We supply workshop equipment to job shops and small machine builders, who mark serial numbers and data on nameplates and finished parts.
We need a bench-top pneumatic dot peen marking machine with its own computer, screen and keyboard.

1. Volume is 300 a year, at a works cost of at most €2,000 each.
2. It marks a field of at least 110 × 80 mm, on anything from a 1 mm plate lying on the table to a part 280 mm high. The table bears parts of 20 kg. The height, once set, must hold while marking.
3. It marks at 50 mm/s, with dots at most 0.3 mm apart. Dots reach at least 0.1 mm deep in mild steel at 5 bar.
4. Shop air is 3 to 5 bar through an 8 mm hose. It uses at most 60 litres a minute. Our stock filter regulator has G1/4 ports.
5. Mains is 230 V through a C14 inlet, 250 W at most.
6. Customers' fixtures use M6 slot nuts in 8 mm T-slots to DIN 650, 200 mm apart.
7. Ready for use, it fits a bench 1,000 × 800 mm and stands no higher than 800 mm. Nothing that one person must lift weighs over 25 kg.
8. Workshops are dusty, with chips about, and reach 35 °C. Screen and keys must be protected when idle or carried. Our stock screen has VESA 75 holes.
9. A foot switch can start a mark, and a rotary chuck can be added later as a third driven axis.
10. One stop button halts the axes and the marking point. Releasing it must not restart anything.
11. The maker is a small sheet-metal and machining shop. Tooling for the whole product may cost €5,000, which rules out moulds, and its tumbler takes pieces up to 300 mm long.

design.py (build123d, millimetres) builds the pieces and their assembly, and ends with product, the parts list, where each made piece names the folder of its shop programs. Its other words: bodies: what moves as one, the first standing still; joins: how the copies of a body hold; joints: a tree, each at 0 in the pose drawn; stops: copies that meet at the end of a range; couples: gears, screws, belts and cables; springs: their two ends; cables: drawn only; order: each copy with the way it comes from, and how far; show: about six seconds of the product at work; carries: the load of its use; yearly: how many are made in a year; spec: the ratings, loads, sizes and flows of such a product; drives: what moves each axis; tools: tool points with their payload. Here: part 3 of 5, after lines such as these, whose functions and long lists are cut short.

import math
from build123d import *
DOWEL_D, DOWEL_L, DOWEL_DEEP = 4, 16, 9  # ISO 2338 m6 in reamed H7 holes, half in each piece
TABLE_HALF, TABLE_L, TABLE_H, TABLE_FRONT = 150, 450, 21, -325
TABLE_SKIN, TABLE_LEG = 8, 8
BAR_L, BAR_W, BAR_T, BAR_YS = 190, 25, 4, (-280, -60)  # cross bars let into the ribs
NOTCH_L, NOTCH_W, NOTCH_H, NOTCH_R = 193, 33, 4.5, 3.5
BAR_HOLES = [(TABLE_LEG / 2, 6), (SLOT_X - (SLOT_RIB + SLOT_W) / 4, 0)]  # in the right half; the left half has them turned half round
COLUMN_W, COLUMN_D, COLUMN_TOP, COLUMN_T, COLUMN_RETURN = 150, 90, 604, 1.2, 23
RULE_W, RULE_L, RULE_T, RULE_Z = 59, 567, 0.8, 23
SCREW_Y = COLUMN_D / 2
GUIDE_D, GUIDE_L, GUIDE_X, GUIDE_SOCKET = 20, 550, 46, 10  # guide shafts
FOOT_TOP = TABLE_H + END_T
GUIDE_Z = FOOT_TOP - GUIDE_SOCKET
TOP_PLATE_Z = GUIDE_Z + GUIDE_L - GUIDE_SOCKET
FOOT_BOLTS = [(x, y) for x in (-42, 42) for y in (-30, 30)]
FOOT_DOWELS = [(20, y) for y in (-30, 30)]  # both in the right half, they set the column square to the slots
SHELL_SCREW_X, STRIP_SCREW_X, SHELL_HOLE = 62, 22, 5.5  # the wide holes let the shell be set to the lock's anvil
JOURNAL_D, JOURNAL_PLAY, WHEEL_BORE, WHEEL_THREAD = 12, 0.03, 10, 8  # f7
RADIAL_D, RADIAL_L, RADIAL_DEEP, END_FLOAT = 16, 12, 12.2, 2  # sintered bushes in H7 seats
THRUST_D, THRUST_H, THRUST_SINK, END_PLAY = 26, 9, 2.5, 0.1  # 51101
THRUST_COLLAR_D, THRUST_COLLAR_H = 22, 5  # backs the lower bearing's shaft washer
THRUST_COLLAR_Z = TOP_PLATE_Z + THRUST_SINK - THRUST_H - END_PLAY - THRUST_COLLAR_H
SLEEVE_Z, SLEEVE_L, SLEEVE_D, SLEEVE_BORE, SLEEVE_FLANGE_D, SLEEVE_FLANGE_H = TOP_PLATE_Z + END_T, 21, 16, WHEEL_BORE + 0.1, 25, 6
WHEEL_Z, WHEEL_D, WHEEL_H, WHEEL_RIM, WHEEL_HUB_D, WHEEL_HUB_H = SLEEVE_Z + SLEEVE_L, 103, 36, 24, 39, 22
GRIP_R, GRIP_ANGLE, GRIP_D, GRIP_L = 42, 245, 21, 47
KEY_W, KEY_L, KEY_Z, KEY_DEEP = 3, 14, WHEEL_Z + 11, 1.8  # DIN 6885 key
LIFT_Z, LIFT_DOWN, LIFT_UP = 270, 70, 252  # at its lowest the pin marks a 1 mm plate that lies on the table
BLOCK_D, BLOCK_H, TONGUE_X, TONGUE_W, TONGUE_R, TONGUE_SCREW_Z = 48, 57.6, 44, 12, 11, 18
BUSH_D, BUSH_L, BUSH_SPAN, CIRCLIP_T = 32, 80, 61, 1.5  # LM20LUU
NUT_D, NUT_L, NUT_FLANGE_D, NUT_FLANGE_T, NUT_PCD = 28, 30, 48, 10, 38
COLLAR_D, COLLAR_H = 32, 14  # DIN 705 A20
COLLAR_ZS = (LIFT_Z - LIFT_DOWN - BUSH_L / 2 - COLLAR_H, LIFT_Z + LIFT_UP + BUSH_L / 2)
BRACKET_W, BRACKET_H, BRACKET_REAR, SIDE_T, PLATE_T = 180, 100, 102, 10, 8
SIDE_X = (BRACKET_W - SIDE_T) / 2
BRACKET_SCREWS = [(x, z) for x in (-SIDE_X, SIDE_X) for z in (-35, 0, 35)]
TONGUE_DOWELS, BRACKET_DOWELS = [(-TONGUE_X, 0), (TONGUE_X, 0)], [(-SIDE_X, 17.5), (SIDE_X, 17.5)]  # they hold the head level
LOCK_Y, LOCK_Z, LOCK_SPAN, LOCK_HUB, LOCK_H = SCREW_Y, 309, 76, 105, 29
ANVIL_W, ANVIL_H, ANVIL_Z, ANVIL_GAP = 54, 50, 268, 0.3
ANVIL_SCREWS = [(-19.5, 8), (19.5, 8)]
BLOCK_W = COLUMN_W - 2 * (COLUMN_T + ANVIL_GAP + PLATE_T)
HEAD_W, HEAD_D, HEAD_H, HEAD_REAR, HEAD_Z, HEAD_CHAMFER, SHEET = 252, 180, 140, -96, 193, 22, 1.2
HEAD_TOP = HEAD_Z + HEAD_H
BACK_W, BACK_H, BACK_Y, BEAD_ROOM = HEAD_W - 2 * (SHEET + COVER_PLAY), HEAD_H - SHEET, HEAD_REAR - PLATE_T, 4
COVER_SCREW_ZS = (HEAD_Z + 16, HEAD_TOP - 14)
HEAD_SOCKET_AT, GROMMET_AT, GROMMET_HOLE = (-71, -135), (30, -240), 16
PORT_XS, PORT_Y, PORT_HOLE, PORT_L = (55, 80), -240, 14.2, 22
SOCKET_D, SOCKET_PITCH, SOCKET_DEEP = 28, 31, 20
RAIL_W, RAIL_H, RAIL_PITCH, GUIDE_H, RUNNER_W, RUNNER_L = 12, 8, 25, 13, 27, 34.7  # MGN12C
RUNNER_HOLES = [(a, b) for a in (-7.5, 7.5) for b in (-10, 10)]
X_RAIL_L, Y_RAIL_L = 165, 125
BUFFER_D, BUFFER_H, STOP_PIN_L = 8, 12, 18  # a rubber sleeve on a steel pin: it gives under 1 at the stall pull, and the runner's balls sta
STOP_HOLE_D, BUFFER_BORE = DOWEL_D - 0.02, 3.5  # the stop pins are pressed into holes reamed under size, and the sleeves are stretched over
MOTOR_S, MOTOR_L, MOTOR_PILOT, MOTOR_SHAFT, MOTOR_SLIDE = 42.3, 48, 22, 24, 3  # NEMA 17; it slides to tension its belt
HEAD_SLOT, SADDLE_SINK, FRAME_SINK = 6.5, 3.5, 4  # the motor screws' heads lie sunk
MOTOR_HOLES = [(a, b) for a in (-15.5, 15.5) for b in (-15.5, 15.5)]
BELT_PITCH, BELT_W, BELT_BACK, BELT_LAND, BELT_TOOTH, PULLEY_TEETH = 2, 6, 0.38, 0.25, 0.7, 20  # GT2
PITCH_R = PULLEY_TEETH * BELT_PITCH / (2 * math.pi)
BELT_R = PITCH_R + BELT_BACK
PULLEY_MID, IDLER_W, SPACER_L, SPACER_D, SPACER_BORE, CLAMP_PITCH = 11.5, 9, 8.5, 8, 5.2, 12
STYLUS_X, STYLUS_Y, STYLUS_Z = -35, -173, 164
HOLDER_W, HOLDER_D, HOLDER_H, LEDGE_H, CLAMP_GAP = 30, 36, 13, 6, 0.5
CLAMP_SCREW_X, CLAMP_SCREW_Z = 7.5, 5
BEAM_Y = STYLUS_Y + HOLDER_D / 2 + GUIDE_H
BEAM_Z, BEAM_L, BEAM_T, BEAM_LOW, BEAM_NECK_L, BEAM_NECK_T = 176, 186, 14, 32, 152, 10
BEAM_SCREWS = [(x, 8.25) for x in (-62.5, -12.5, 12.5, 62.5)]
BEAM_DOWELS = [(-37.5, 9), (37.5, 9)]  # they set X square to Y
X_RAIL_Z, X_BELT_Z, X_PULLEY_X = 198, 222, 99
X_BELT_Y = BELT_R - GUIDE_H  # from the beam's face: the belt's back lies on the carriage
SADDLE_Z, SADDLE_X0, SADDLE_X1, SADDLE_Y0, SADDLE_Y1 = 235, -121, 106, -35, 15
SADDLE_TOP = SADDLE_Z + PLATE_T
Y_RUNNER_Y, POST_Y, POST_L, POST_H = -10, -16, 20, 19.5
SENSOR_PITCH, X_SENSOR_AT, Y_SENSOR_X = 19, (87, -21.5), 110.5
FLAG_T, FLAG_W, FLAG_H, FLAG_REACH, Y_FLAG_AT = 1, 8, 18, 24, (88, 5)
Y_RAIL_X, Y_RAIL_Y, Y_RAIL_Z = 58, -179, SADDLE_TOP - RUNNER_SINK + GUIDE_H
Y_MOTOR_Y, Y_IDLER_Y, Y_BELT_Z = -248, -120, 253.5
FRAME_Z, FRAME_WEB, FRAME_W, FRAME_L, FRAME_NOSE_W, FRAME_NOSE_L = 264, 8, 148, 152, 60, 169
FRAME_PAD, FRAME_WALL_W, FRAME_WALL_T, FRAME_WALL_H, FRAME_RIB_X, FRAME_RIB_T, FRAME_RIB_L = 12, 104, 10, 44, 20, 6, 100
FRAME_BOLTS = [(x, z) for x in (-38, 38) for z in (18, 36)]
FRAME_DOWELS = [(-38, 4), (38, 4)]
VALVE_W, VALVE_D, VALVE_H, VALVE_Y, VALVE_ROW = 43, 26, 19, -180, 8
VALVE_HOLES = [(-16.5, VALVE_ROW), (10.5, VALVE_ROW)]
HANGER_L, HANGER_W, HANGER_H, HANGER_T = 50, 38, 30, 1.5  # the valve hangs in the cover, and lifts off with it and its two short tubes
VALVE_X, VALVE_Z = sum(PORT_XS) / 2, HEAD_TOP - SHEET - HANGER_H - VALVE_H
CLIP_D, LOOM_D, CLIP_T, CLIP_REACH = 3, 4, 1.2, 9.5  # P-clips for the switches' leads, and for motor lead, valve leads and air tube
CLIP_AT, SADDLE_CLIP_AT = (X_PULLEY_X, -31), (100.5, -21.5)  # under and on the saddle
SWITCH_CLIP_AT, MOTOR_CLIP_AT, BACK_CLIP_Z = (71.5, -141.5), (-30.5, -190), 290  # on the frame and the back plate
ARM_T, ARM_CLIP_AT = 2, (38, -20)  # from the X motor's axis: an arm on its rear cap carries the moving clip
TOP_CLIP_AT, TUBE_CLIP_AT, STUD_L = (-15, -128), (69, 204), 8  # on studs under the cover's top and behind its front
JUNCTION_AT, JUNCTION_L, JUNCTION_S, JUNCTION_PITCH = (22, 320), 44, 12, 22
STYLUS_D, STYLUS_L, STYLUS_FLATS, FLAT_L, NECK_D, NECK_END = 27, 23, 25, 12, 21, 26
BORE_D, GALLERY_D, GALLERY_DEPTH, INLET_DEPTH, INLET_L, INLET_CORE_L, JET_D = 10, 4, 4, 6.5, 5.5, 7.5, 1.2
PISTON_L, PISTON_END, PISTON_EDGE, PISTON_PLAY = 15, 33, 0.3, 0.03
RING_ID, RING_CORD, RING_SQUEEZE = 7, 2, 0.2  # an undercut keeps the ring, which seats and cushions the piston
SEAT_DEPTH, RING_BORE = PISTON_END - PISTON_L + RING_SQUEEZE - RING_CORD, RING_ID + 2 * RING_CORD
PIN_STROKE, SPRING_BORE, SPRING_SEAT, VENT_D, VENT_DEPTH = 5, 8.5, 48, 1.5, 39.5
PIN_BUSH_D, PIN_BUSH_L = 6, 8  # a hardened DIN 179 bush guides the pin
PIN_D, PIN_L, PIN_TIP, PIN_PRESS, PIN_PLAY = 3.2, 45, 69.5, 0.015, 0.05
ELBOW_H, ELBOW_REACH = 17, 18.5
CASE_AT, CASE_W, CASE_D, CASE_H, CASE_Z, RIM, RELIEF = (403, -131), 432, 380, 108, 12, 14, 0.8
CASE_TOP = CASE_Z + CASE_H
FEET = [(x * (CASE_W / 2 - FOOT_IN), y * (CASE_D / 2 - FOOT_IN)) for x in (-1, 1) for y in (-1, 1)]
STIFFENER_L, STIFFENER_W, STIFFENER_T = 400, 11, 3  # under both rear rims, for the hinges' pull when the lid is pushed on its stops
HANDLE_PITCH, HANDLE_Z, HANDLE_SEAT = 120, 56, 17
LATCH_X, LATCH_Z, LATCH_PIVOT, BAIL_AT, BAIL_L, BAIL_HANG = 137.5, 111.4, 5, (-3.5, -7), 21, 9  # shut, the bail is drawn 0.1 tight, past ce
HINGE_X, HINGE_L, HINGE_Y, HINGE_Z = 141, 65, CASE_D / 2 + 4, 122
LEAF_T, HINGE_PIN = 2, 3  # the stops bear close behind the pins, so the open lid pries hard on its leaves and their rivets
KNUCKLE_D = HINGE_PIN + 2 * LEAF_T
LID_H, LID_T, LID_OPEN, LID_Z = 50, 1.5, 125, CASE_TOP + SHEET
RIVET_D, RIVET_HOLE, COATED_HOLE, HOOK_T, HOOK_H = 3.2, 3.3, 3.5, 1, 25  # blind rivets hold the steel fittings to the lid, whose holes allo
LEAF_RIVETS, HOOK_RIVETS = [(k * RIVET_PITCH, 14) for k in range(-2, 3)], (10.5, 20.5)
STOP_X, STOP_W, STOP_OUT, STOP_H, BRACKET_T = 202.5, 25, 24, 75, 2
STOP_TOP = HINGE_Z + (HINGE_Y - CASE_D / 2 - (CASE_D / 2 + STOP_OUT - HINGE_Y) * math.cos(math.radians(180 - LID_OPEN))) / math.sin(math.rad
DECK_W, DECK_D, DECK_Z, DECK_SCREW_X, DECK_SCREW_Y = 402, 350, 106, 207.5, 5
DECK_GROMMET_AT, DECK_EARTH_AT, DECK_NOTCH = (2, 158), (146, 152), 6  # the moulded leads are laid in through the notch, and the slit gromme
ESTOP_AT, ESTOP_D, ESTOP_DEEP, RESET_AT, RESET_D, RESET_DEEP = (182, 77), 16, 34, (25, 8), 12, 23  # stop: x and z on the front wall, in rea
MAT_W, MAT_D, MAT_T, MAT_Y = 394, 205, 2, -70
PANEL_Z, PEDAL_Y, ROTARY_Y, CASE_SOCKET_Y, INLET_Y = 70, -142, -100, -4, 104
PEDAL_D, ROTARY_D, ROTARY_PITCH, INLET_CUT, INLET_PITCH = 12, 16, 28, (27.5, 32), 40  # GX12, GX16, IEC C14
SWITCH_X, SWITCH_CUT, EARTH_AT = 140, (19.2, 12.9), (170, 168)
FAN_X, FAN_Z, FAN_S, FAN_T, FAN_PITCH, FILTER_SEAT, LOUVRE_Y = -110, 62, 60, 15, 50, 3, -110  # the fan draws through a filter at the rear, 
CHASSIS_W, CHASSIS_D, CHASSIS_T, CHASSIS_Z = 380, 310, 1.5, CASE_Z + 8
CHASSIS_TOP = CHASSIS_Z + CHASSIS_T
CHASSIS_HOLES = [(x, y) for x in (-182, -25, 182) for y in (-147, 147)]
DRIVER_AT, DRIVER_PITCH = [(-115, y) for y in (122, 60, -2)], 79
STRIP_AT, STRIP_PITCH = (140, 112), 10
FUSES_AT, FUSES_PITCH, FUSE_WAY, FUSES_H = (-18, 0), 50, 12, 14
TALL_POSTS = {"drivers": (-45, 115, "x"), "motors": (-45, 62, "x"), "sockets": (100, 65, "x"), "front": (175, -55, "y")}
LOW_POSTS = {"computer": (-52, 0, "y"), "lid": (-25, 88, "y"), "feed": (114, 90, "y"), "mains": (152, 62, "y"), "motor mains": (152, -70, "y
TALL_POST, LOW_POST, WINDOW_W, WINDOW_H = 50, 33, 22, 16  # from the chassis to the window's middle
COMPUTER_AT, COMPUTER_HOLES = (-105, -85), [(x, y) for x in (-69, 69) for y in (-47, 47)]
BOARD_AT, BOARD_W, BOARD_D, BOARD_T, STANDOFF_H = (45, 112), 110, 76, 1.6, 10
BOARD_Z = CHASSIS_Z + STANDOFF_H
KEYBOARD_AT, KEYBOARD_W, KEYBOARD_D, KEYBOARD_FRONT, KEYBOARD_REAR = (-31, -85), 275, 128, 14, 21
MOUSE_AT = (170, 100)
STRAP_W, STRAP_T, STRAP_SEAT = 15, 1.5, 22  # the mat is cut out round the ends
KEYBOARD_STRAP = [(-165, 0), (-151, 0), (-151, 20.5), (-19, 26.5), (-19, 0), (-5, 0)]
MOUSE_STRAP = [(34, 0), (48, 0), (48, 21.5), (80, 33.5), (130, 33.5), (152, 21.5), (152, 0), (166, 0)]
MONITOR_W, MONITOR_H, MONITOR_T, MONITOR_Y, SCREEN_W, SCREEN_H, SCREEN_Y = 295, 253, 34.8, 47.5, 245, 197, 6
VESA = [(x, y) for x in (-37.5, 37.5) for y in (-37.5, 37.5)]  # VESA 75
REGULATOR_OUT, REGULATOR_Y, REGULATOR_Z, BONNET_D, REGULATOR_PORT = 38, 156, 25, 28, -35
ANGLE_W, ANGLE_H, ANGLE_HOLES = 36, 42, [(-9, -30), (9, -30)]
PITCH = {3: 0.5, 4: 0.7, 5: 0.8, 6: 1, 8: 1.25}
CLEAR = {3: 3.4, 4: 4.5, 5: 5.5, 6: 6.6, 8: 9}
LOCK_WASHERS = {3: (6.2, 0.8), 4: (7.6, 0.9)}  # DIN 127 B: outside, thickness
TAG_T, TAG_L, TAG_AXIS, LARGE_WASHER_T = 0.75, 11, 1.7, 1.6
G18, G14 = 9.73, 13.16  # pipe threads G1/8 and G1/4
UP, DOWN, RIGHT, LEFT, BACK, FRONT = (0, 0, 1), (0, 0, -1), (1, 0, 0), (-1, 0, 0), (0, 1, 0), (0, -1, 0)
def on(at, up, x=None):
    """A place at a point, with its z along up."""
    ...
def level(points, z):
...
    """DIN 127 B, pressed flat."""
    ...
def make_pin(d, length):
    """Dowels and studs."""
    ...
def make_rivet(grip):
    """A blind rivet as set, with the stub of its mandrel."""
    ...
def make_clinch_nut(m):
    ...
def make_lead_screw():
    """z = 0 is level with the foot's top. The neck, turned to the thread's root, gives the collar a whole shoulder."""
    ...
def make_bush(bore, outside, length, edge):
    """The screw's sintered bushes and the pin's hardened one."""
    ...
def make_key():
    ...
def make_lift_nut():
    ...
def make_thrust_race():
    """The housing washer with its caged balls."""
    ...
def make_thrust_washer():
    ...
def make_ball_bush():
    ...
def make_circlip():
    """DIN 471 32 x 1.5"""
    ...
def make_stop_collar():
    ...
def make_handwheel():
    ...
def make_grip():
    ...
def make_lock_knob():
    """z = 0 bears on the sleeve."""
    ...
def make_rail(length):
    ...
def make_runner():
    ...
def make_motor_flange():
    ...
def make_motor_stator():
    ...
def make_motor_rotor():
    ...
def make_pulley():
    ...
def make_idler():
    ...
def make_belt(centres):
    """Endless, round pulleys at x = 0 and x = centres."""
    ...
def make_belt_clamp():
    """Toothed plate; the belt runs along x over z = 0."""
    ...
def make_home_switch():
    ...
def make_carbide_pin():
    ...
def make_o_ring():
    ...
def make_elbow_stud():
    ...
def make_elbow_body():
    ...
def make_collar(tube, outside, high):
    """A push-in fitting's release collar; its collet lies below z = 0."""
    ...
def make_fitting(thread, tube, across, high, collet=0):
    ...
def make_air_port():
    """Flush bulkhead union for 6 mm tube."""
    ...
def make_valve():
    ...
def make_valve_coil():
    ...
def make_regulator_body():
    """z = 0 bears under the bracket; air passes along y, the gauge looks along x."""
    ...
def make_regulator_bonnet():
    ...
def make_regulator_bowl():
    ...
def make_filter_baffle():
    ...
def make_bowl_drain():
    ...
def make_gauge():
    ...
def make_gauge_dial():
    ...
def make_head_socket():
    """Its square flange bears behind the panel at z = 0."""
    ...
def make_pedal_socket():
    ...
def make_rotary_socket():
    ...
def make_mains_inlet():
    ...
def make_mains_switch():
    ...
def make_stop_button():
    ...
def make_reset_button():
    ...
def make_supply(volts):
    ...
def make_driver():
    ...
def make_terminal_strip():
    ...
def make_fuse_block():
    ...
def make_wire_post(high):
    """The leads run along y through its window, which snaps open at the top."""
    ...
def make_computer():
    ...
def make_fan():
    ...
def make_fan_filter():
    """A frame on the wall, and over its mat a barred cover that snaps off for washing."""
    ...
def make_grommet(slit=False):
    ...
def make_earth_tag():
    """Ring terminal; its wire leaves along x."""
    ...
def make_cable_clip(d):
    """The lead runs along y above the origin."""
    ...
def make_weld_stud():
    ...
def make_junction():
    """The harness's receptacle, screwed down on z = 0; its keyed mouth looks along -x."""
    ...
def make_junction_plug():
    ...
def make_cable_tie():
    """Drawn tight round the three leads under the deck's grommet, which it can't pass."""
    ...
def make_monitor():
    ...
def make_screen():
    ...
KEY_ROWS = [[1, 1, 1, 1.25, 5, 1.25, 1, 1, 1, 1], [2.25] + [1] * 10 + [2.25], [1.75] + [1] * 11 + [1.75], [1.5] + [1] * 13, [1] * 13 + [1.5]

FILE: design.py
KEY_UNIT, KEY_ROW, KEYBOARD_BASE = 18.3, 19.5, 5


def make_keyboard_base():
    with BuildPart() as base:
        pad(KEYBOARD_W - 1, KEYBOARD_D - 1, 4, 0, KEYBOARD_BASE)
    return base.part


def make_keyboard():
    slope = math.degrees(math.atan((KEYBOARD_REAR - KEYBOARD_FRONT) / KEYBOARD_D))
    face = Pos(0, 0, (KEYBOARD_FRONT + KEYBOARD_REAR) / 2) * Rot(slope, 0, 0)
    with BuildPart() as keyboard:
        pad(KEYBOARD_W, KEYBOARD_D, 4, KEYBOARD_BASE, KEYBOARD_REAR)
        split(bisect_by=Plane(face), keep=Keep.BOTTOM)
        with BuildSketch(Plane(face)):
            for row, keys in enumerate(KEY_ROWS):
                for k, wide in enumerate(keys):
                    with Locations(((sum(keys[:k]) + wide / 2 - sum(keys) / 2) * KEY_UNIT, (row - 2.5) * KEY_ROW)):
                        Rectangle(wide * KEY_UNIT - 2, KEY_ROW - 2.5)
        extrude(amount=3, taper=20)
    return keyboard.part


MOUSE_ROWS = [(-50, 12, 17), (-46, 29, 21), (-36, 44, 26), (-18, 51, 31), (2, 52, 32), (22, 50, 30), (38, 45, 25), (47, 34, 19), (50, 20, 16)]  # y, width, height
MOUSE_WAIST = 13


def make_mouse():
    with BuildPart() as mouse:
        for y, w, h in MOUSE_ROWS:
            with BuildSketch(Plane.XZ.offset(-y)):
                with BuildLine():
                    Spline((0.4 * w, 0), (w / 2, MOUSE_WAIST), (0.34 * w, MOUSE_WAIST + 0.76 * (h - MOUSE_WAIST)), (0, h), (-0.34 * w, MOUSE_WAIST + 0.76 * (h - MOUSE_WAIST)), (-w / 2, MOUSE_WAIST), (-0.4 * w, 0))
                    Line((-0.4 * w, 0), (0.4 * w, 0))
                make_face()
        loft()
        waist = section(section_by=Plane.XY.offset(MOUSE_WAIST + 1), mode=Mode.PRIVATE)
        slab(-30, 30, -55, 55, MOUSE_WAIST + 1, MOUSE_WAIST + 2, Mode.SUBTRACT)  # the seam between shell and base
        extrude(Pos(0, 0, MOUSE_WAIST + 1) * scale(Pos(0, 0, -MOUSE_WAIST - 1) * waist, 0.96, mode=Mode.PRIVATE), amount=1, dir=UP)
        slab(-0.3, 0.3, 38, 55, MOUSE_WAIST + 2, 40, Mode.SUBTRACT)  # and between its two keys
        boss([(-3, 26, 20)], RIGHT, 22, 6)  # scroll wheel
    return mouse.part


def make_strap(way):
    """Stretched over what it holds; y as on the deck, z = 0 lies on it."""
    with BuildPart() as strap:
        extrude(Plane.YZ * bent(way, STRAP_T), amount=STRAP_W / 2, both=True)
        drill([(0, y, 0) for y in strap_ends(way)], UP, CLEAR[3], STRAP_T)
    return strap.part


def make_usb_socket():
    with BuildPart() as socket:
        extrude(outline([(-3, 0), (3, 0), (4, 8), (9, 13), (9, 36), (-9, 36), (-9, 13), (-4, 8)], {4: 1.5, 5: 1.5}), amount=4.5, both=True)
        slab(-6.3, 6.3, 27, 36, -2.6, 2.6, Mode.SUBTRACT)
        slab(-5.5, 5.5, 27, 35, 0, 1.8)
    return socket.part


def make_video_plug():
    with BuildPart() as plug:
        extrude(outline([(-11, 0), (-11, -18), (-4, -26), (4, -26), (11, -18), (11, 0)], {1: 4, 4: 4}), amount=5, both=True)
    return plug.part


# ---------------------------------------------------------------- bought: case fittings

def make_foot():
    """Rubber above z = 0, an M4 stud below."""
    with BuildPart() as foot:
        turned([(0, CASE_Z), (12, CASE_Z), (14, CASE_Z - 1), (18, 0), (4, 0), *shank(4, 8)])
    return foot.part

def make_handle():
    """x along the case's front, y = 0 on it."""
    end, leg, out, thick = HANDLE_PITCH / 2 + 9, HANDLE_PITCH / 2 - 9, 38, 11
    half = [(leg, 0), (end, 0), (end - 1, -HANDLE_SEAT - 4), (leg - 4, -out)]
    inner = [(leg - 6, thick - out)]
    plan = [(-x, y) for x, y in (inner + half)[::-1]] + inner + half
    with BuildPart() as handle:
        extrude(outline(plan, {0: 12, 1: 6, 4: 7, 5: 7, 8: 6, 9: 12}), amount=11.5, both=True)
        chamfer(handle.edges().group_by(Axis.Z)[0] + handle.edges().group_by(Axis.Z)[-1], 1.5)
        drill([(side * HANDLE_PITCH / 2, 0, 0) for side in (-1, 1)], FRONT, CLEAR[6], out)
        drill([(side * HANDLE_PITCH / 2, -HANDLE_SEAT, 0) for side in (-1, 1)], FRONT, 11, out)
    return handle.part


def make_latch_base():
    """y = 0 lies on the wall, z = 0 is the lever's pivot."""
    with BuildPart() as base:
        slab(-7.7, 7.7, -1, 0, -30, 5)
        for x in (-7.7, 6.7):
            slab(x, x + 1, -LATCH_PIVOT, 0, -2.7, 2.7)
            boss([(x, -LATCH_PIVOT, 0)], RIGHT, 5.4, 1)
        boss([(-9.8, -LATCH_PIVOT, 0)], RIGHT, 2.4, 19.6)
        boss([(-9.8, -LATCH_PIVOT, 0), (9.1, -LATCH_PIVOT, 0)], RIGHT, 4, 0.7)
        slab(-3, 3, -4.8, -1, -30, -28)  # the lever rests on this tongue
    return base.part


def make_latch_lever():
    with BuildPart() as lever:
        extrude(Plane.YZ * outline([(-9, 4), (-9, -10), (-5.8, -26), (-5.8, -37), (-4.8, -37), (-4.8, -26), (-8, -10), (-8, 4)]), amount=9, both=True)
        fillet(lever.edges().filter_by(Axis.Y).group_by(Axis.Z)[0], 5)
        for x in (-9, 8):
            extrude(Plane.YZ.offset(x) * outline([(-8.5, 4), (-8.5, -10), (-5.3, -26), (-1.3, -26), (-1.3, 1), (-4, 4)]), amount=1)
        with Locations(*[(side * 6.2, -8.5, 0) for side in (-1, 1)]):  # windows over the base's lugs
            Box(3.6, 2, 6, mode=Mode.SUBTRACT)
        drill([(-9, -LATCH_PIVOT, 0)], RIGHT, 2.5, 18)
        drill([(-9, *BAIL_AT)], RIGHT, 2.1, 18)
    return lever.part


def make_latch_bail():
    """It hangs down from its pivot, the x axis."""
    with BuildPart() as bail:
        with BuildLine():
            path = FilletPolyline((-7.9, 0, 0), (-12, 0, 0), (-10.2, 0, -BAIL_L), (10.2, 0, -BAIL_L), (12, 0, 0), (7.9, 0, 0), radius=2)
        with BuildSketch(Plane.YZ.offset(-7.9)):
            Circle(1)
        sweep(path=path)
    return bail.part


def make_latch_hook():
    """y = 0 lies on the lid's wall, z = 0 at its rim."""
    with BuildPart() as hook:
        extrude(Plane.YZ * outline([(0, 2.3), (0, HOOK_H), (-HOOK_T, HOOK_H), (-HOOK_T, 3.3), (-5, 3.3), (-5, 5), (-6, 5), (-6, 2.3)], {7: 1.5}), amount=6, both=True)
        drill([(0, 0, z) for z in HOOK_RIVETS], FRONT, RIVET_HOLE, HOOK_T)
    return hook.part


def hinge_leaf(knuckles, side):
    """About the x axis; the leaf lies on the wall, below (-1) or above (1) the pin."""
    wall, step, edge = CASE_D / 2 - HINGE_Y, HINGE_L / 5, KNUCKLE_D / 2 + 0.2
    slab(-HINGE_L / 2, HINGE_L / 2, wall, wall + LEAF_T, *sorted((side * edge, side * 22)))
    for k in knuckles:
        x0, x1 = (k - 2.5) * step + 0.1 * (k > 0), (k - 1.5) * step - 0.1 * (k < 4)
        boss([(x0, 0, 0)], RIGHT, KNUCKLE_D, x1 - x0)
        slab(x0, x1, wall + 0.4, -HINGE_PIN / 2, *sorted((0, side * (edge + 0.8))))


def make_case_leaf():
    with BuildPart() as leaf:
        hinge_leaf((0, 2, 4), -1)
        boss([(-HINGE_L / 2, 0, 0)], RIGHT, HINGE_PIN, HINGE_L)
    return leaf.part


def make_lid_leaf():
    with BuildPart() as leaf:
        hinge_leaf((1, 3), 1)
        drill([(-HINGE_L / 2, 0, 0)], RIGHT, HINGE_PIN + 0.1, HINGE_L)
        drill([(x, CASE_D / 2 - HINGE_Y, z) for x, z in LEAF_RIVETS], BACK, COATED_HOLE, LEAF_T)
    return leaf.part


# ---------------------------------------------------------------- places

def each(points, up, base=Location()):
    return [base * on(p, up) for p in points]


GUIDES = [(-GUIDE_X, SCREW_Y), (GUIDE_X, SCREW_Y)]
AXIS = Pos(0, SCREW_Y)
ANVIL = on((-BLOCK_W / 2, SCREW_Y, ANVIL_Z), LEFT, FRONT)
SPINDLE = AXIS * Rot(0, 0, GRIP_ANGLE)
SADDLE = Pos(0, BEAM_Y)
FRAME = Pos(0, BACK_Y, FRAME_Z)
STYLUS = Pos(STYLUS_X, STYLUS_Y, STYLUS_Z)
CARRIAGE_FACE = BEAM_Y - GUIDE_H - PLATE_T
X_LINE = BEAM_Y + X_BELT_Y
MOTORS = [on((-X_PULLEY_X, X_LINE, SADDLE_TOP), DOWN), on((0, Y_MOTOR_Y, FRAME_Z + FRAME_PAD), DOWN, BACK)]
PULLEYS = [on((-X_PULLEY_X, X_LINE, X_BELT_Z + PULLEY_MID), DOWN), on((0, Y_MOTOR_Y, Y_BELT_Z + PULLEY_MID), DOWN, BACK)]
IDLERS = [Pos(X_PULLEY_X, X_LINE, X_BELT_Z), Pos(0, Y_IDLER_Y, Y_BELT_Z)]
HOME_SWITCHES = [SADDLE * on((*X_SENSOR_AT, SADDLE_Z), DOWN, BACK), on((Y_SENSOR_X, BACK_Y, Y_SENSOR_Z), FRONT, UP)]
ARM = Pos(-X_PULLEY_X, X_LINE, SADDLE_TOP + MOTOR_L)
JUNCTION = on((JUNCTION_AT[0], BACK_Y, JUNCTION_AT[1]), FRONT)
# the switches' clips: under and on the saddle, on the frame, on the back plate; the larger ones: on the frame, on the arm, under the cover's top, behind its front
CLIPS = [SADDLE * on((*CLIP_AT, SADDLE_Z), DOWN, BACK), SADDLE * on((*SADDLE_CLIP_AT, SADDLE_TOP), UP, LEFT), on((*SWITCH_CLIP_AT, FRAME_Z + FRAME_WEB), UP, LEFT),
         on((Y_SENSOR_X, BACK_Y, BACK_CLIP_Z), FRONT, LEFT)]
LOOM_CLIPS = [on((*MOTOR_CLIP_AT, FRAME_Z + FRAME_WEB), UP, LEFT), ARM * on((*ARM_CLIP_AT, 0), DOWN, LEFT), on((*TOP_CLIP_AT, HEAD_TOP - SHEET), DOWN, FRONT),
              on((TUBE_CLIP_AT[0], HEAD_REAR - HEAD_D + SHEET, TUBE_CLIP_AT[1]), BACK, LEFT)]
CLIP_EYE = Pos(CLIP_REACH, 0, 2 * CLIP_T)
X_STOPS = [on((x, BEAM_Y, X_RAIL_Z), FRONT) for x in rail_ends(X_RAIL_L)]
Y_STOPS = [on((side * Y_RAIL_X, Y_RAIL_Y + y, Y_RAIL_Z), DOWN) for side in (-1, 1) for y in rail_ends(Y_RAIL_L)]
LOWER_THRUST_Z = THRUST_COLLAR_Z + THRUST_COLLAR_H
VALVE = Pos(VALVE_X, VALVE_Y, VALVE_Z)
ELBOWS = [STYLUS * on((STYLUS_FLATS / 2, 0, -INLET_DEPTH), RIGHT, FRONT), VALVE * on((VALVE_W / 2, 0, VALVE_H / 2), RIGHT, FRONT)]
CASE = Pos(*CASE_AT)
WALL_X, WALL_Y = CASE_W / 2, CASE_D / 2
CORNERS = [CASE * on((math.copysign(WALL_X - SHEET, x), y, CASE_Z + SHEET), UP, RIGHT if x < 0 else LEFT) for x, y in FEET]
EARTH_STACK = TAG_T + LOCK_WASHERS[4][1] + NUTS[4][1]
# the inlet's earth lies lowest on the stud under a nut of its own, the bond to deck and supplies above it
TAGS = [CASE * on((*EARTH_AT, CASE_Z + SHEET), UP, LEFT), CASE * on((*EARTH_AT, CASE_Z + SHEET + EARTH_STACK), UP, RIGHT), CASE * on((*DECK_EARTH_AT, DECK_Z - SHEET), DOWN, FRONT)]
OPENED = CASE * Pos(0, HINGE_Y, HINGE_Z) * Rot(-LID_OPEN, 0, 0) * Pos(0, -HINGE_Y, -HINGE_Z)
LID = OPENED * Pos(0, 0, LID_Z + LID_H) * Rot(180, 0, 0)
LATCHES = [CASE * Pos(side * LATCH_X, -WALL_Y, LATCH_Z) for side in (-1, 1)]
SOCKETS = [on((*HEAD_SOCKET_AT, HEAD_TOP - SHEET), UP), CASE * on((WALL_X - SHEET, CASE_SOCKET_Y, PANEL_Z), RIGHT)]
BRACKET = LID * Pos(WALL_X, REGULATOR_Y, REGULATOR_Z)
REGULATOR = BRACKET * on((REGULATOR_OUT, 0, 0), BACK)
REGULATOR_INLET, REGULATOR_OUTLET = (REGULATOR * on((0, side * 20.5, REGULATOR_PORT), (0, side, 0)) for side in (-1, 1))
GAUGE = REGULATOR * on((20.5, 0, REGULATOR_PORT), RIGHT)
MONITOR = LID * Pos(0, MONITOR_Y, LID_T)
MONITOR_EDGE = MONITOR_Y - MONITOR_H / 2
MAT_TOP = DECK_Z + MAT_T
POSTS = {name: (on((x, y, CHASSIS_TOP), UP, RIGHT if way == "y" else BACK), high) for posts, high in ((TALL_POSTS, TALL_POST), (LOW_POSTS, LOW_POST)) for name, (x, y, way) in posts.items()}
USB_END = Pos(108, -146, 38) * Rot(0, 0, -148)
VIDEO_PLUG = LID * Pos(-59, MONITOR_EDGE, 26)
BEADS = [Pos(*at) * Rot(0, 0, turn) * Rot(90, 0, 0) for at, turn in (((-31, -138, 34), 56), ((-23, -102, 26), 12))]


if __name__ == "__main__":
    cap_m3x8, cap_m3x12, cap_m3x25, cap_m5x20, cap_m6x20, cap_m8x20 = (make_cap_screw(*s) for s in ((3, 8), (3, 12), (3, 25), (5, 20), (6, 20), (8, 20)))
    cap_m3x6, cap_m3x10, cap_m3x14, cap_m4x40, cap_m5x25, cap_m6x30 = (make_cap_screw(*s) for s in ((3, 6), (3, 10), (3, 14), (4, 40), (5, 25), (6, 30)))
    button_m3x4, button_m3x6, button_m3x8, button_m4x8, button_m4x25 = (make_button_screw(*s) for s in ((3, 4), (3, 6), (3, 8), (4, 8), (4, 25)))
    flat_m4x12, flat_m4x16, flat_m5x20, set_m3x5, set_m6x6 = make_flat_screw(4, 12), make_flat_screw(4, 16), make_flat_screw(5, 20), make_set_screw(3, 5), make_set_screw(6, 6)
    nut_m3, nut_m4, nut_m6, clinch_m3, clinch_m4 = make_nut(3), make_nut(4), make_lock_nut(6), make_clinch_nut(3), make_clinch_nut(4)
    lock_washer_m3, lock_washer_m4, large_washer = make_lock_washer(3), make_lock_washer(4), make_ring(6.4, 18, LARGE_WASHER_T)
    cross_bar, guide_shaft, ball_bush, circlip, stop_collar = make_cross_bar(), make_guide_shaft(), make_ball_bush(), make_circlip(), make_stop_collar()
    screw_bush, thrust_race, thrust_washer = make_bush(JOURNAL_D, RADIAL_D, RADIAL_L, 0.4), make_thrust_race(), make_thrust_washer()
    dowel, stop_pin, cable_clip, loom_clip, weld_stud = make_pin(DOWEL_D, DOWEL_L), make_pin(DOWEL_D, STOP_PIN_L), make_cable_clip(CLIP_D), make_cable_clip(LOOM_D), make_weld_stud()
    y_rail, runner, buffer = make_rail(Y_RAIL_L), make_runner(), make_ring(BUFFER_BORE, BUFFER_D, BUFFER_H)
    motor_flange, motor_stator, motor_rotor, pulley = make_motor_flange(), make_motor_stator(), make_motor_rotor(), make_pulley()
    idler, idler_hub, idler_spacer, belt_clamp = make_idler(), make_ring(5, SPACER_D, IDLER_W), make_idler_spacer(), make_belt_clamp()
    home_switch, home_flag, head_socket = make_home_switch(), make_home_flag(), make_head_socket()
    elbow_stud, elbow_body, elbow_collar = make_elbow_stud(), make_elbow_body(), make_collar(4, 9.5, 2.2)
    air_port, port_nut, valve_fitting = make_air_port(), make_nut(14, 17, 4), make_fitting(G18, 6, 13, 19)
    stop_tube, corner_angle, tall_post, low_post = make_stop_tube(), make_corner_angle(), make_wire_post(TALL_POST), make_wire_post(LOW_POST)
    leaf_rivet, hook_rivet = make_rivet(LID_T + LEAF_T), make_rivet(LID_T + HOOK_T)
    foot, lid_stop, case_leaf, lid_leaf = make_foot(), make_lid_stop(), make_case_leaf(), make_lid_leaf()
    latch_base, latch_lever, latch_bail, latch_hook = make_latch_base(), make_latch_lever(), make_latch_bail(), make_latch_hook()
    short_standoff, standoff, driver, ferrite, earth_tag = make_ring(3, 4.2, 8), make_ring(3, 4.2, STANDOFF_H), make_driver(), make_ring(4.6, 13, 24), make_earth_tag()

    assembly = Compound(children=[
        make_table_left(),  # Table left-1
        make_table_right(),  # Table right-1
        *[Pos(0, y, NOTCH_H - BAR_T) * cross_bar for y in BAR_YS],  # Cross bar
        *[on((side * a, y + side * b, NOTCH_H - BAR_T), DOWN) * flat_m4x12 for y in BAR_YS for side in (-1, 1) for a, b in BAR_HOLES],  # Bar screw
        AXIS * Pos(0, 0, TABLE_H) * make_column_foot(),  # Column foot-1
        *[p * cap_m8x20 for p in each(level(FOOT_BOLTS, TABLE_H - TABLE_SKIN), DOWN, AXIS)],  # Foot bolt
        *[p * dowel for p in each(level(FOOT_DOWELS, TABLE_H - DOWEL_L / 2), UP, AXIS)],  # Foot dowel
        *[p * guide_shaft for p in each(level(GUIDES, GUIDE_Z), UP)],  # Guide shaft
        *[p * cap_m8x20 for p in each(level(GUIDES, TABLE_H + 8.5), DOWN) + each(level(GUIDES, SLEEVE_Z - 8.5), UP)],  # Shaft screw
        *[Pos(*at, FOOT_TOP) * stop_tube for at in GUIDES],  # Stop tube
        *[Pos(*at, z) * stop_collar for z in COLLAR_ZS for at in GUIDES],  # Stop collar
        *[on((x, y - COLLAR_D / 2, z + COLLAR_H / 2), FRONT) * set_m6x6 for z in COLLAR_ZS for x, y in GUIDES],  # Collar screw
        AXIS * Pos(0, 0, TOP_PLATE_Z) * make_top_plate(),  # Top plate-1
        *[AXIS * Pos(0, 0, z) * screw_bush for z in (FOOT_TOP - RADIAL_DEEP, TOP_PLATE_Z + THRUST_SINK + RADIAL_DEEP - RADIAL_L)],  # Screw bush
        *[AXIS * on((0, 0, z), way) * thrust_race for z, way in ((SLEEVE_Z - THRUST_H, UP), (LOWER_THRUST_Z + THRUST_H, DOWN))],  # Thrust race
        *[AXIS * on((0, 0, z), way) * thrust_washer for z, way in ((SLEEVE_Z, DOWN), (LOWER_THRUST_Z, UP))],  # Thrust washer
        AXIS * Pos(0, 0, THRUST_COLLAR_Z) * make_thrust_collar(),  # Thrust collar-1
        SPINDLE * Pos(0, 0, FOOT_TOP) * make_lead_screw(),  # Lead screw-1
        AXIS * Pos(0, 0, SLEEVE_Z) * make_thrust_sleeve(),  # Thrust sleeve-1
        SPINDLE * Pos(WHEEL_BORE / 2 - KEY_DEEP, 0, KEY_Z) * make_key(),  # Key-1
        SPINDLE * Pos(0, 0, WHEEL_Z) * make_handwheel(),  # Handwheel-1
        SPINDLE * Pos(GRIP_R, 0, WHEEL_Z + WHEEL_H) * make_grip(),  # Grip-1
        AXIS * Pos(0, 0, WHEEL_Z + WHEEL_HUB_H) * make_ring(8.4, 16, 1.6),  # Wheel washer-1
        AXIS * Pos(0, 0, WHEEL_Z + WHEEL_HUB_H + 1.6) * make_lock_nut(WHEEL_THREAD),  # Wheel nut-1
        Pos(0, 0, TABLE_H) * make_column_shell(),  # Column shell-1
        AXIS * Pos(0, 0, COLUMN_TOP - COLUMN_T) * make_column_cap(),  # Column cap-1
        on((0, COLUMN_D, TABLE_H), FRONT) * make_back_strip(),  # Back strip-1
        *[on((side * x, COLUMN_D, TABLE_H + z), BACK) * button_m4x8 for x in (SHELL_SCREW_X, STRIP_SCREW_X) for side in (-1, 1) for z in SHELL_SCREW_ZS],  # Shell screw
        on((0, 0, RULE_Z), FRONT) * make_rule(),  # Rule-1

        AXIS * Pos(0, 0, BLOCK_Z) * make_lifting_block(),  # Lifting block-1
        *[p * ball_bush for p in each(level(GUIDES, LIFT_Z - BUSH_L / 2), UP)],  # Ball bush
        *[Pos(*at, z) * circlip for z in (BLOCK_Z - CIRCLIP_T, BLOCK_Z + BLOCK_H) for at in GUIDES],  # Circlip
        AXIS * Pos(0, 0, BLOCK_Z) * make_lift_nut(),  # Lift nut-1
        *[p * cap_m5x20 for p in each(level(ring_of(NUT_PCD, 4), BLOCK_Z - NUT_FLANGE_T), DOWN, AXIS)],  # Nut screw
        ANVIL * make_lock_anvil(),  # Lock anvil-1
        *[p * flat_m4x16 for p in each(level(ANVIL_SCREWS, PLATE_T), UP, ANVIL)],  # Anvil screw
        on((0, BRACKET_REAR + PLATE_T, LIFT_Z), FRONT) * make_rear_plate(),  # Rear plate-1
        *[on((x, BRACKET_REAR + PLATE_T, LIFT_Z + z), BACK) * cap_m6x20 for x, z in TONGUE_SCREWS],  # Tongue screw
        *[on((x, BRACKET_REAR - DOWEL_L / 2, LIFT_Z + z), BACK) * dowel for x, z in TONGUE_DOWELS],  # Tongue dowel
        on((SIDE_X - SIDE_T / 2, HEAD_REAR, LIFT_Z), RIGHT) * make_side_plate(),  # Side plate-1
        on((-SIDE_X - SIDE_T / 2, HEAD_REAR, LIFT_Z), RIGHT) * make_lock_plate(),  # Lock plate-1
        *[on((x, BRACKET_REAR + PLATE_T, LIFT_Z + z), BACK) * cap_m5x20 for x, z in BRACKET_SCREWS],  # Bracket screw
        *[on((x, y - DOWEL_L / 2, LIFT_Z + z), BACK) * dowel for y in (HEAD_REAR, BRACKET_REAR) for x, z in BRACKET_DOWELS],  # Bracket dowel
        on((-COLUMN_W / 2, LOCK_Y, LOCK_Z), LEFT) * make_lock_sleeve(),  # Lock sleeve-1
        on((-LOCK_HUB, LOCK_Y, LOCK_Z), LEFT, UP) * make_lock_knob(),  # Lock knob-1
        on((0, HEAD_REAR, HEAD_Z), FRONT) * make_back_plate(),  # Back plate-1
        *[on((x, BACK_Y, LIFT_Z + z), FRONT) * flat_m5x20 for x, z in BRACKET_SCREWS],  # Back plate screw
        Pos(0, HEAD_REAR, HEAD_Z) * make_head_cover(),  # Head cover-1
        Pos(0, HEAD_REAR, HEAD_TOP - SHEET) * make_cover_top(),  # Cover top-1
        *[on((side * HEAD_W / 2, HEAD_REAR - PLATE_T / 2, z), (side, 0, 0)) * button_m4x8 for side in (-1, 1) for z in COVER_SCREW_ZS],  # Cover screw
        *[p * head_socket for p in SOCKETS],  # Head socket
        *[p * Pos(x, y, SHEET) * cap_m3x6 for p in SOCKETS for x, y in square_of(SOCKET_PITCH)],  # Socket screw
        Pos(*GROMMET_AT, HEAD_TOP) * make_grommet(),  # Grommet-1
        *[Pos(x, PORT_Y, HEAD_TOP) * air_port for x in PORT_XS],  # Air port
        *[on((x, PORT_Y, HEAD_TOP - SHEET), DOWN, BACK) * port_nut for x in PORT_XS],  # Port nut

        FRAME * make_stage_frame(),  # Stage frame-1
        *[on((x, HEAD_REAR, FRAME_Z + z), BACK) * cap_m6x20 for x, z in FRAME_BOLTS],  # Frame bolt
        *[on((x, HEAD_REAR, FRAME_Z + z), FRONT) * dowel for x, z in FRAME_DOWELS],  # Dowel
        *[on((side * Y_RAIL_X, Y_RAIL_Y, Y_RAIL_Z), DOWN, BACK) * y_rail for side in (-1, 1)],  # Y rail
        *[on((side * Y_RAIL_X, BEAM_Y + Y_RUNNER_Y, Y_RAIL_Z), DOWN, BACK) * runner for side in (-1, 1)],  # Y runner
        *[on((side * Y_RAIL_X, Y_RAIL_Y + y, Y_RAIL_Z - 3.5), DOWN) * cap_m3x10 for side in (-1, 1) for y in rail_holes(Y_RAIL_L)],  # Y rail screw
        *[p * buffer for p in Y_STOPS],  # Y buffer
        *[p * Pos(0, 0, BUFFER_H - STOP_PIN_L) * stop_pin for p in X_STOPS + Y_STOPS],  # Stop pin
        *[p * motor_flange for p in MOTORS],  # Motor flange
        *[p * motor_stator for p in MOTORS],  # Motor stator
        *[p * motor_rotor for p in MOTORS],  # Motor rotor
        *[p * cap_m3x8 for p in each(level(X_MOTOR_SCREWS, SADDLE_Z + SADDLE_SINK), DOWN, SADDLE)],  # X motor screw
        *[p * cap_m3x12 for p in each(level(around((0, Y_MOTOR_Y), MOTOR_HOLES), FRAME_Z + FRAME_SINK), DOWN)],  # Y motor screw
        *[p * pulley for p in PULLEYS],  # Pulley
        *[p * on((7, 0, 3.5), RIGHT) * set_m3x5 for p in PULLEYS],  # Pulley screw
        *[p * idler for p in IDLERS],  # Idler
        *[p * Pos(0, 0, -IDLER_W / 2) * idler_hub for p in IDLERS],  # Idler hub
        *[p * Pos(0, 0, IDLER_W / 2) * idler_spacer for p in IDLERS],  # Idler spacer
        *[p * on((0, 0, -IDLER_W / 2), DOWN) * cap_m5x25 for p in IDLERS],  # Idler screw
        Pos(-X_PULLEY_X, X_LINE, X_BELT_Z) * make_belt(2 * X_PULLEY_X),  # X belt-1
        on((0, Y_MOTOR_Y, Y_BELT_Z), UP, BACK) * make_belt(Y_IDLER_Y - Y_MOTOR_Y),  # Y belt-1
        on((STYLUS_X, X_LINE - PITCH_R + BELT_LAND, X_BELT_Z), FRONT) * belt_clamp,  # Belt clamp-1
        on((PITCH_R - BELT_LAND, BEAM_Y + POST_Y, Y_BELT_Z), RIGHT) * belt_clamp,  # Belt clamp-2
        *[on((STYLUS_X, CARRIAGE_FACE - FLAG_T, X_BELT_Z + side * CLAMP_PITCH / 2), FRONT) * cap_m3x14 for side in (-1, 1)],  # X clamp screw
        *[on((BELT_R + PLATE_T, BEAM_Y + POST_Y, Y_BELT_Z + side * CLAMP_PITCH / 2), RIGHT) * cap_m3x14 for side in (-1, 1)],  # Y clamp screw
        *[p * home_switch for p in HOME_SWITCHES],  # Home switch
        *[p * Pos(side * SENSOR_PITCH / 2, 0, 3) * cap_m3x8 for p in HOME_SWITCHES for side in (-1, 1)],  # Switch screw
        on((STYLUS_X, CARRIAGE_FACE, X_BELT_Z), FRONT) * home_flag,  # Home flag-1
        SADDLE * Pos(*Y_FLAG_AT, SADDLE_TOP) * home_flag,  # Home flag-2
        *[p * button_m3x6 for p in each(level(Y_FLAG_SCREWS, SADDLE_TOP + FLAG_T), UP, SADDLE)],  # Flag screw
        *[p * cable_clip for p in CLIPS],  # Cable clip
        *[p * loom_clip for p in LOOM_CLIPS],  # Loom clip
        *[p * button_m4x8 for p in [*(clip * CLIP_EYE for clip in CLIPS + LOOM_CLIPS[:1]), ARM * Pos(*ARM_CLIP_SCREW, ARM_T)]],  # Clip screw
        *[p * CLIP_EYE * nut_m4 for p in LOOM_CLIPS[1:]],  # Clip nut
        *[p * Pos(CLIP_REACH, 0) * weld_stud for p in LOOM_CLIPS[2:]],  # Weld stud
        ARM * make_lead_arm(),  # Lead arm-1
        *[p * button_m3x6 for p in each(level(ARM_SCREWS, ARM_T), UP, ARM)],  # Arm screw
        JUNCTION * make_junction(),  # Junction-1
        JUNCTION * make_junction_plug(),  # Junction plug-1

        *[on((x, BACK_Y - 3, z), FRONT) * cap_m3x8 for x, z in JUNCTION_SCREWS],  # Junction screw
        SADDLE * Pos(0, 0, SADDLE_Z) * make_saddle(),  # Saddle-1
        *[p * cap_m3x8 for p in each(level(RUNNER_SCREWS, SADDLE_Z + RUNNER_HEADS), DOWN, SADDLE)],  # Saddle screw
        on((BELT_R, BEAM_Y + POST_Y, SADDLE_TOP), RIGHT) * make_belt_post(),  # Belt post-1
        *[p * cap_m3x12 for p in each(level(POST_SCREWS, SADDLE_Z + 3), DOWN, SADDLE)],  # Post screw
        on((0, BEAM_Y + BEAM_T, BEAM_Z), FRONT) * make_cross_beam(),  # Cross beam-1
        *[p * cap_m4x40 for p in each(level(BEAM_SCREWS, BEAM_Z + BEAM_SINK), DOWN, SADDLE)],  # Beam screw
        *[p * dowel for p in each(level(BEAM_DOWELS, SADDLE_Z - DOWEL_L / 2), UP, SADDLE)],  # Beam dowel
        on((0, BEAM_Y, X_RAIL_Z), FRONT) * make_rail(X_RAIL_L),  # X rail-1
        on((STYLUS_X, BEAM_Y, X_RAIL_Z), FRONT) * runner,  # X runner-1
        *[on((x, BEAM_Y - 3.5, X_RAIL_Z), FRONT) * cap_m3x10 for x in rail_holes(X_RAIL_L)],  # X rail screw
        *[p * buffer for p in X_STOPS],  # X buffer
        on((STYLUS_X, BEAM_Y - GUIDE_H, STYLUS_Z), FRONT) * make_carriage(),  # Carriage-1
        *[on((STYLUS_X + a, CARRIAGE_FACE + 3, X_RAIL_Z + b), FRONT) * cap_m3x8 for a, b in RUNNER_HOLES],  # Carriage screw
        STYLUS * on((0, -CLAMP_GAP / 2, 0), FRONT) * make_clamp_cap(),  # Clamp cap-1
        *[STYLUS * on((side * CLAMP_SCREW_X, -HOLDER_D / 2, CLAMP_SCREW_Z), FRONT) * cap_m3x25 for side in (-1, 1)],  # Cap screw
        STYLUS * make_stylus_body(),  # Stylus body-1
        STYLUS * make_stylus_nose(),  # Stylus nose-1
        STYLUS * on((0, 0, -SPRING_SEAT), DOWN) * make_bush(PIN_D + PIN_PLAY, PIN_BUSH_D, PIN_BUSH_L, 0.3),  # Pin bush-1
        STYLUS * Pos(0, 0, -SEAT_DEPTH - RING_CORD / 2) * make_o_ring(),  # Sealing ring-1
        STYLUS * Pos(0, 0, -PISTON_END) * make_piston(),  # Piston-1
        STYLUS * Pos(0, 0, -PIN_TIP) * make_carbide_pin(),  # Carbide pin-1
        STYLUS * Pos(0, 0, -SPRING_SEAT) * make_return_spring(),  # Return spring-1
        *[p * elbow_stud for p in ELBOWS],  # Elbow stud
        *[p * elbow_body for p in ELBOWS],  # Elbow body
        *[p * on((ELBOW_REACH - 2.2, 0, ELBOW_H), RIGHT) * elbow_collar for p in ELBOWS],  # Elbow collar
        VALVE * make_valve(),  # Valve-1
        VALVE * make_valve_coil(),  # Valve coil-1
        VALVE * Pos(0, VALVE_ROW, VALVE_H) * make_valve_hanger(),  # Valve hanger-1
        *[p * clinch_m3 for p in each(level(VALVE_HOLES, VALVE_H + HANGER_T), UP, VALVE)],  # Hanger nut
        *[p * cap_m3x25 for p in each(level(VALVE_HOLES, 0), DOWN, VALVE)],  # Valve screw
        *[on((x, VALVE_Y - VALVE_D / 2, VALVE_Z + VALVE_H / 2), FRONT) * valve_fitting for x in PORT_XS],  # Valve fitting

        CASE * Pos(0, 0, CASE_Z) * make_case(),  # Case-1
        *[p * corner_angle for p in CORNERS],  # Corner angle
        CASE * Pos(0, WALL_Y - RIM + STIFFENER_W / 2, CASE_TOP - SHEET - STIFFENER_T) * make_rim_stiffener(),  # Rim stiffener-1
        LID * Pos(0, RIM - WALL_Y - STIFFENER_W / 2, LID_H - LID_T - STIFFENER_T) * make_lid_stiffener(),  # Lid stiffener-1
        *[p * clinch_m4 for p in each(level(FEET, CASE_Z + SHEET + BRACKET_T), UP, CASE)],  # Foot nut
        *[p * foot for p in each(level(FEET, CASE_Z), DOWN, CASE)],  # Foot
        *[p * clinch_m3 for p in each(level(DECK_SCREWS, CASE_TOP - SHEET), DOWN, CASE)],  # Rim nut
        *[p * short_standoff for p in each(level(CHASSIS_HOLES, CASE_Z), UP, CASE)],  # Floor standoff
        CASE * Pos(*EARTH_AT, CASE_Z) * make_pin(4, 16),  # Earth stud-1
        *[p * earth_tag for p in TAGS],  # Earth tag
        *[p * Pos(0, 0, TAG_T) * lock_washer_m4 for p in TAGS],  # Earth washer
        *[p * Pos(0, 0, TAG_T + LOCK_WASHERS[4][1]) * nut_m4 for p in TAGS],  # Earth nut
        *[CASE * Pos(side * STOP_X, WALL_Y, STOP_TOP - STOP_H) * lid_stop for side in (-1, 1)],  # Lid stop
        *[CASE * Pos(side * HINGE_X, HINGE_Y, HINGE_Z) * case_leaf for side in (-1, 1)],  # Case leaf
        *[OPENED * Pos(side * HINGE_X, HINGE_Y, HINGE_Z) * lid_leaf for side in (-1, 1)],  # Lid leaf
        *[p * latch_base for p in LATCHES],  # Latch base
        *[p * latch_lever for p in LATCHES],  # Latch lever
        *[p * Pos(0, *BAIL_AT) * Rot(-BAIL_HANG, 0, 0) * latch_bail for p in LATCHES],  # Latch bail
        *[OPENED * Pos(side * LATCH_X, -WALL_Y, LID_Z) * latch_hook for side in (-1, 1)],  # Latch hook
        *[LID * on((x, -WALL_Y - LEAF_T, z), FRONT) * leaf_rivet for x, z in LID_LEAF_RIVETS],  # Leaf rivet
        *[LID * on((x, WALL_Y + HOOK_T, z), BACK) * hook_rivet for x, z in LID_HOOK_RIVETS],  # Hook rivet
        CASE * Pos(0, -WALL_Y, HANDLE_Z) * make_handle(),  # Handle-1
        *[CASE * on((side * HANDLE_PITCH / 2, -WALL_Y - HANDLE_SEAT, HANDLE_Z), FRONT) * cap_m6x30 for side in (-1, 1)],  # Handle screw
        *[CASE * on((side * HANDLE_PITCH / 2, SHEET - WALL_Y, HANDLE_Z), BACK) * large_washer for side in (-1, 1)],  # Handle washer
        *[CASE * on((side * HANDLE_PITCH / 2, SHEET + LARGE_WASHER_T - WALL_Y, HANDLE_Z), BACK) * nut_m6 for side in (-1, 1)],  # Handle nut
        CASE * on((WALL_X, PEDAL_Y, PANEL_Z), RIGHT) * make_pedal_socket(),  # Pedal socket-1
        CASE * on((WALL_X - SHEET, PEDAL_Y, PANEL_Z), LEFT) * make_nut(PEDAL_D, 15, 3),  # Pedal socket nut-1
        CASE * on((WALL_X, ROTARY_Y, PANEL_Z), RIGHT) * make_rotary_socket(),  # Rotary socket-1
        CASE * on((WALL_X, INLET_Y, PANEL_Z), RIGHT) * make_mains_inlet(),  # Mains inlet-1
        *[CASE * on((WALL_X + out, y, z), RIGHT) * button_m3x8 for out, screws in ((1.5, ROTARY_SCREWS), (3, INLET_SCREWS)) for y, z in screws],  # Panel screw
        *[CASE * on((WALL_X - SHEET, y, z), LEFT, UP) * nut_m3 for y, z in ROTARY_SCREWS + INLET_SCREWS],  # Panel nut
        CASE * on((SWITCH_X, WALL_Y, PANEL_Z), BACK) * make_mains_switch(),  # Mains switch-1
        CASE * on((FAN_X, WALL_Y - SHEET, FAN_Z), FRONT) * make_fan(),  # Fan-1
        CASE * on((FAN_X, WALL_Y, FAN_Z), BACK) * make_fan_filter(),  # Fan filter-1
        *[CASE * on((x, WALL_Y + FILTER_SEAT, z), BACK) * button_m4x25 for x, z in FAN_SCREWS],  # Fan screw
        *[CASE * on((x, WALL_Y - SHEET - FAN_T, z), FRONT) * nut_m4 for x, z in FAN_SCREWS],  # Fan nut
        CASE * Pos(0, 0, CHASSIS_Z) * make_chassis(),  # Chassis-1
        *[p * button_m3x6 for p in each(level(CHASSIS_HOLES, CHASSIS_TOP), UP, CASE)],  # Chassis screw
        *[p * standoff for p in each(level(STANDOFFS, CHASSIS_Z), UP, CASE)],  # Standoff
        *[p * clinch_m3 for p in each(level(UNIT_NUTS, CHASSIS_Z), DOWN, CASE)],  # Chassis nut
        CASE * Pos(*SUPPLY_AT[24], CHASSIS_TOP) * make_supply(24),  # Motor supply-1
        CASE * Pos(*SUPPLY_AT[12], CHASSIS_TOP) * make_supply(12),  # Computer supply-1
        *[p * lock_washer_m3 for p in each(level(SUPPLY_SCREWS, CHASSIS_Z), DOWN, CASE)],  # Supply washer
        *[p * button_m3x4 for p in each(level(SUPPLY_SCREWS, CHASSIS_Z - LOCK_WASHERS[3][1]), DOWN, CASE)],  # Supply screw
        *[p * driver for p in each(level(DRIVER_AT, CHASSIS_TOP), UP, CASE)],  # Stepper driver
        CASE * Pos(*STRIP_AT, CHASSIS_TOP) * make_terminal_strip(),  # Terminal strip-1
        CASE * Pos(*FUSES_AT, CHASSIS_TOP) * make_fuse_block(),  # Fuse block-1
        *[p * cap_m3x8 for p in each(level(DRIVER_SCREWS + FUSES_SCREWS, CHASSIS_TOP + 3) + level(STRIP_SCREWS, CHASSIS_TOP + 4), UP, CASE)],  # Unit screw
        *[CASE * POSTS[name][0] * tall_post for name in TALL_POSTS],  # Tall wire post
        *[CASE * POSTS[name][0] * low_post for name in LOW_POSTS],  # Low wire post
        *[p * button_m3x6 for p in each(level(POST_FEET, CHASSIS_Z), DOWN, CASE)],  # Wire post screw
        CASE * Pos(*COMPUTER_AT, BOARD_Z) * make_computer(),  # Computer-1
        CASE * Pos(*BOARD_AT, BOARD_Z) * make_motion_board(),  # Motion board-1
        *[p * button_m3x6 for p in each(level(STANDOFFS, BOARD_Z + BOARD_T), UP, CASE)],  # Board screw
        CASE * Pos(0, 0, DECK_Z - SHEET) * make_deck(),  # Deck-1
        CASE * Pos(*DECK_EARTH_AT, DECK_Z) * button_m4x8,  # Deck earth screw-1
        *[p * button_m3x6 for p in each(level(DECK_SCREWS, LID_Z), UP, CASE)],  # Deck screw
        CASE * on((ESTOP_AT[0], -WALL_Y, ESTOP_AT[1]), FRONT) * make_stop_button(),  # Stop button-1
        CASE * on((ESTOP_AT[0], SHEET - WALL_Y, ESTOP_AT[1]), BACK) * make_nut(ESTOP_D, 19, 4),  # Stop button nut-1
        CASE * Pos(*RESET_AT, DECK_Z) * make_reset_button(),  # Reset button-1
        CASE * on((*RESET_AT, DECK_Z - SHEET), DOWN) * make_nut(RESET_D, 14, 2.5),  # Reset button nut-1
        CASE * Pos(*DECK_GROMMET_AT, DECK_Z) * make_grommet(slit=True),  # Slit grommet-1
        CASE * on((*DECK_GROMMET_AT, DECK_Z - SHEET - 1.5), DOWN) * make_cable_tie(),  # Cable tie-1
        CASE * Pos(0, MAT_Y, DECK_Z) * make_mat(),  # Mat-1
        CASE * Pos(*KEYBOARD_AT, MAT_TOP) * make_keyboard_base(),  # Keyboard base-1
        CASE * Pos(*KEYBOARD_AT, MAT_TOP) * make_keyboard(),  # Keyboard-1
        CASE * Pos(*MOUSE_AT, DECK_Z) * make_mouse(),  # Mouse-1
        CASE * Pos(KEYBOARD_AT[0], 0, DECK_Z) * make_strap(KEYBOARD_STRAP),  # Keyboard strap-1
        CASE * Pos(MOUSE_AT[0], 0, DECK_Z) * make_strap(MOUSE_STRAP),  # Mouse strap-1
        *[p * clinch_m3 for p in each(level(STRAP_SCREWS, DECK_Z - SHEET), DOWN, CASE)],  # Strap nut
        *[p * button_m3x6 for p in each(level(STRAP_SCREWS, DECK_Z + STRAP_T), UP, CASE)],  # Strap screw

        LID * make_lid(),  # Lid-1
        MONITOR * make_monitor(),  # Monitor-1
        MONITOR * Pos(0, SCREEN_Y, MONITOR_T - 5) * make_screen(),  # Screen-1
        *[p * button_m4x8 for p in each(level(VESA, -LID_T), DOWN, MONITOR)],  # Monitor screw
        VIDEO_PLUG * make_video_plug(),  # Video plug-1
        *[LID * p * ferrite for p in BEADS],  # Ferrite bead
        LID * USB_END * make_usb_socket(),  # USB socket-1
        BRACKET * make_regulator_bracket(),  # Regulator bracket-1
        *[BRACKET * on((BRACKET_T, y, z), RIGHT) * button_m4x8 for z, y in ANGLE_HOLES],  # Regulator screw
        *[BRACKET * on((-LID_T, y, z), LEFT) * nut_m4 for z, y in ANGLE_HOLES],  # Regulator screw nut
        REGULATOR * make_regulator_body(),  # Regulator body-1
        REGULATOR * make_regulator_bonnet(),  # Regulator bonnet-1
        REGULATOR * make_regulator_bowl(),  # Regulator bowl-1
        REGULATOR * Pos(0, 0, -78) * make_ring(8, 22, 20),  # Filter element-1
        REGULATOR * make_filter_baffle(),  # Filter baffle-1
        REGULATOR * make_bowl_drain(),  # Bowl drain-1
        REGULATOR * Pos(0, 0, BRACKET_T) * make_ring(BONNET_D, 35, 6),  # Regulator ring nut-1
        GAUGE * make_gauge(),  # Gauge-1
        GAUGE * Pos(0, 0, 27) * make_gauge_dial(),  # Gauge dial-1
        REGULATOR_INLET * make_fitting(G14, 8, 16, 15, 4),  # Inlet fitting-1
        REGULATOR_INLET * Pos(0, 0, 15) * make_collar(8, 14, 3),  # Inlet collar-1
        REGULATOR_OUTLET * make_fitting(G14, 6, 16, 15, 4),  # Outlet fitting-1
        REGULATOR_OUTLET * Pos(0, 0, 15) * make_collar(6, 12, 3),  # Outlet collar-1
    ])


# ---------------------------------------------------------------- product

TEAL, CREAM, BLACK = "#0a9092 paint", "#ddd6c6 paint", "black plastic"
AL, STEEL_SHEET = "aluminium 6061-T6", "steel DC01"


def copies(name, first, last=None):
    """copies("Pin", 3) is Pin-1 to Pin-3; copies("Pin", 3, 4) is Pin-3 and Pin-4."""
    return [f"{name}-{k}" for k in (range(first, last + 1) if last else range(1, first + 1))]


def ones(*names, number=1):
    return [f"{name}-{number}" for name in names]


def thread(male, d, start, way, length, pitch=None):
    return {"male": male, "d": d, "pitch": pitch or PITCH[d], "from": list(start), "to": list(Vector(start) + Vector(way) * length)}


def tapped(points, way, m, length, pitch=None):
    return [thread(False, m, p, way, length, pitch) for p in points]


def made(name, material, finish, **more):
    return {name: {"folder": name.lower().replace(" ", "_"), "material": material, "finish": finish, **more}}


def bought(name, sold_as, material, finish, grams, threads=None, **more):
    return {name: {"bought": sold_as, "material": material, "finish": finish, "grams": grams, **({"threads": threads} if threads else {}), **more}}
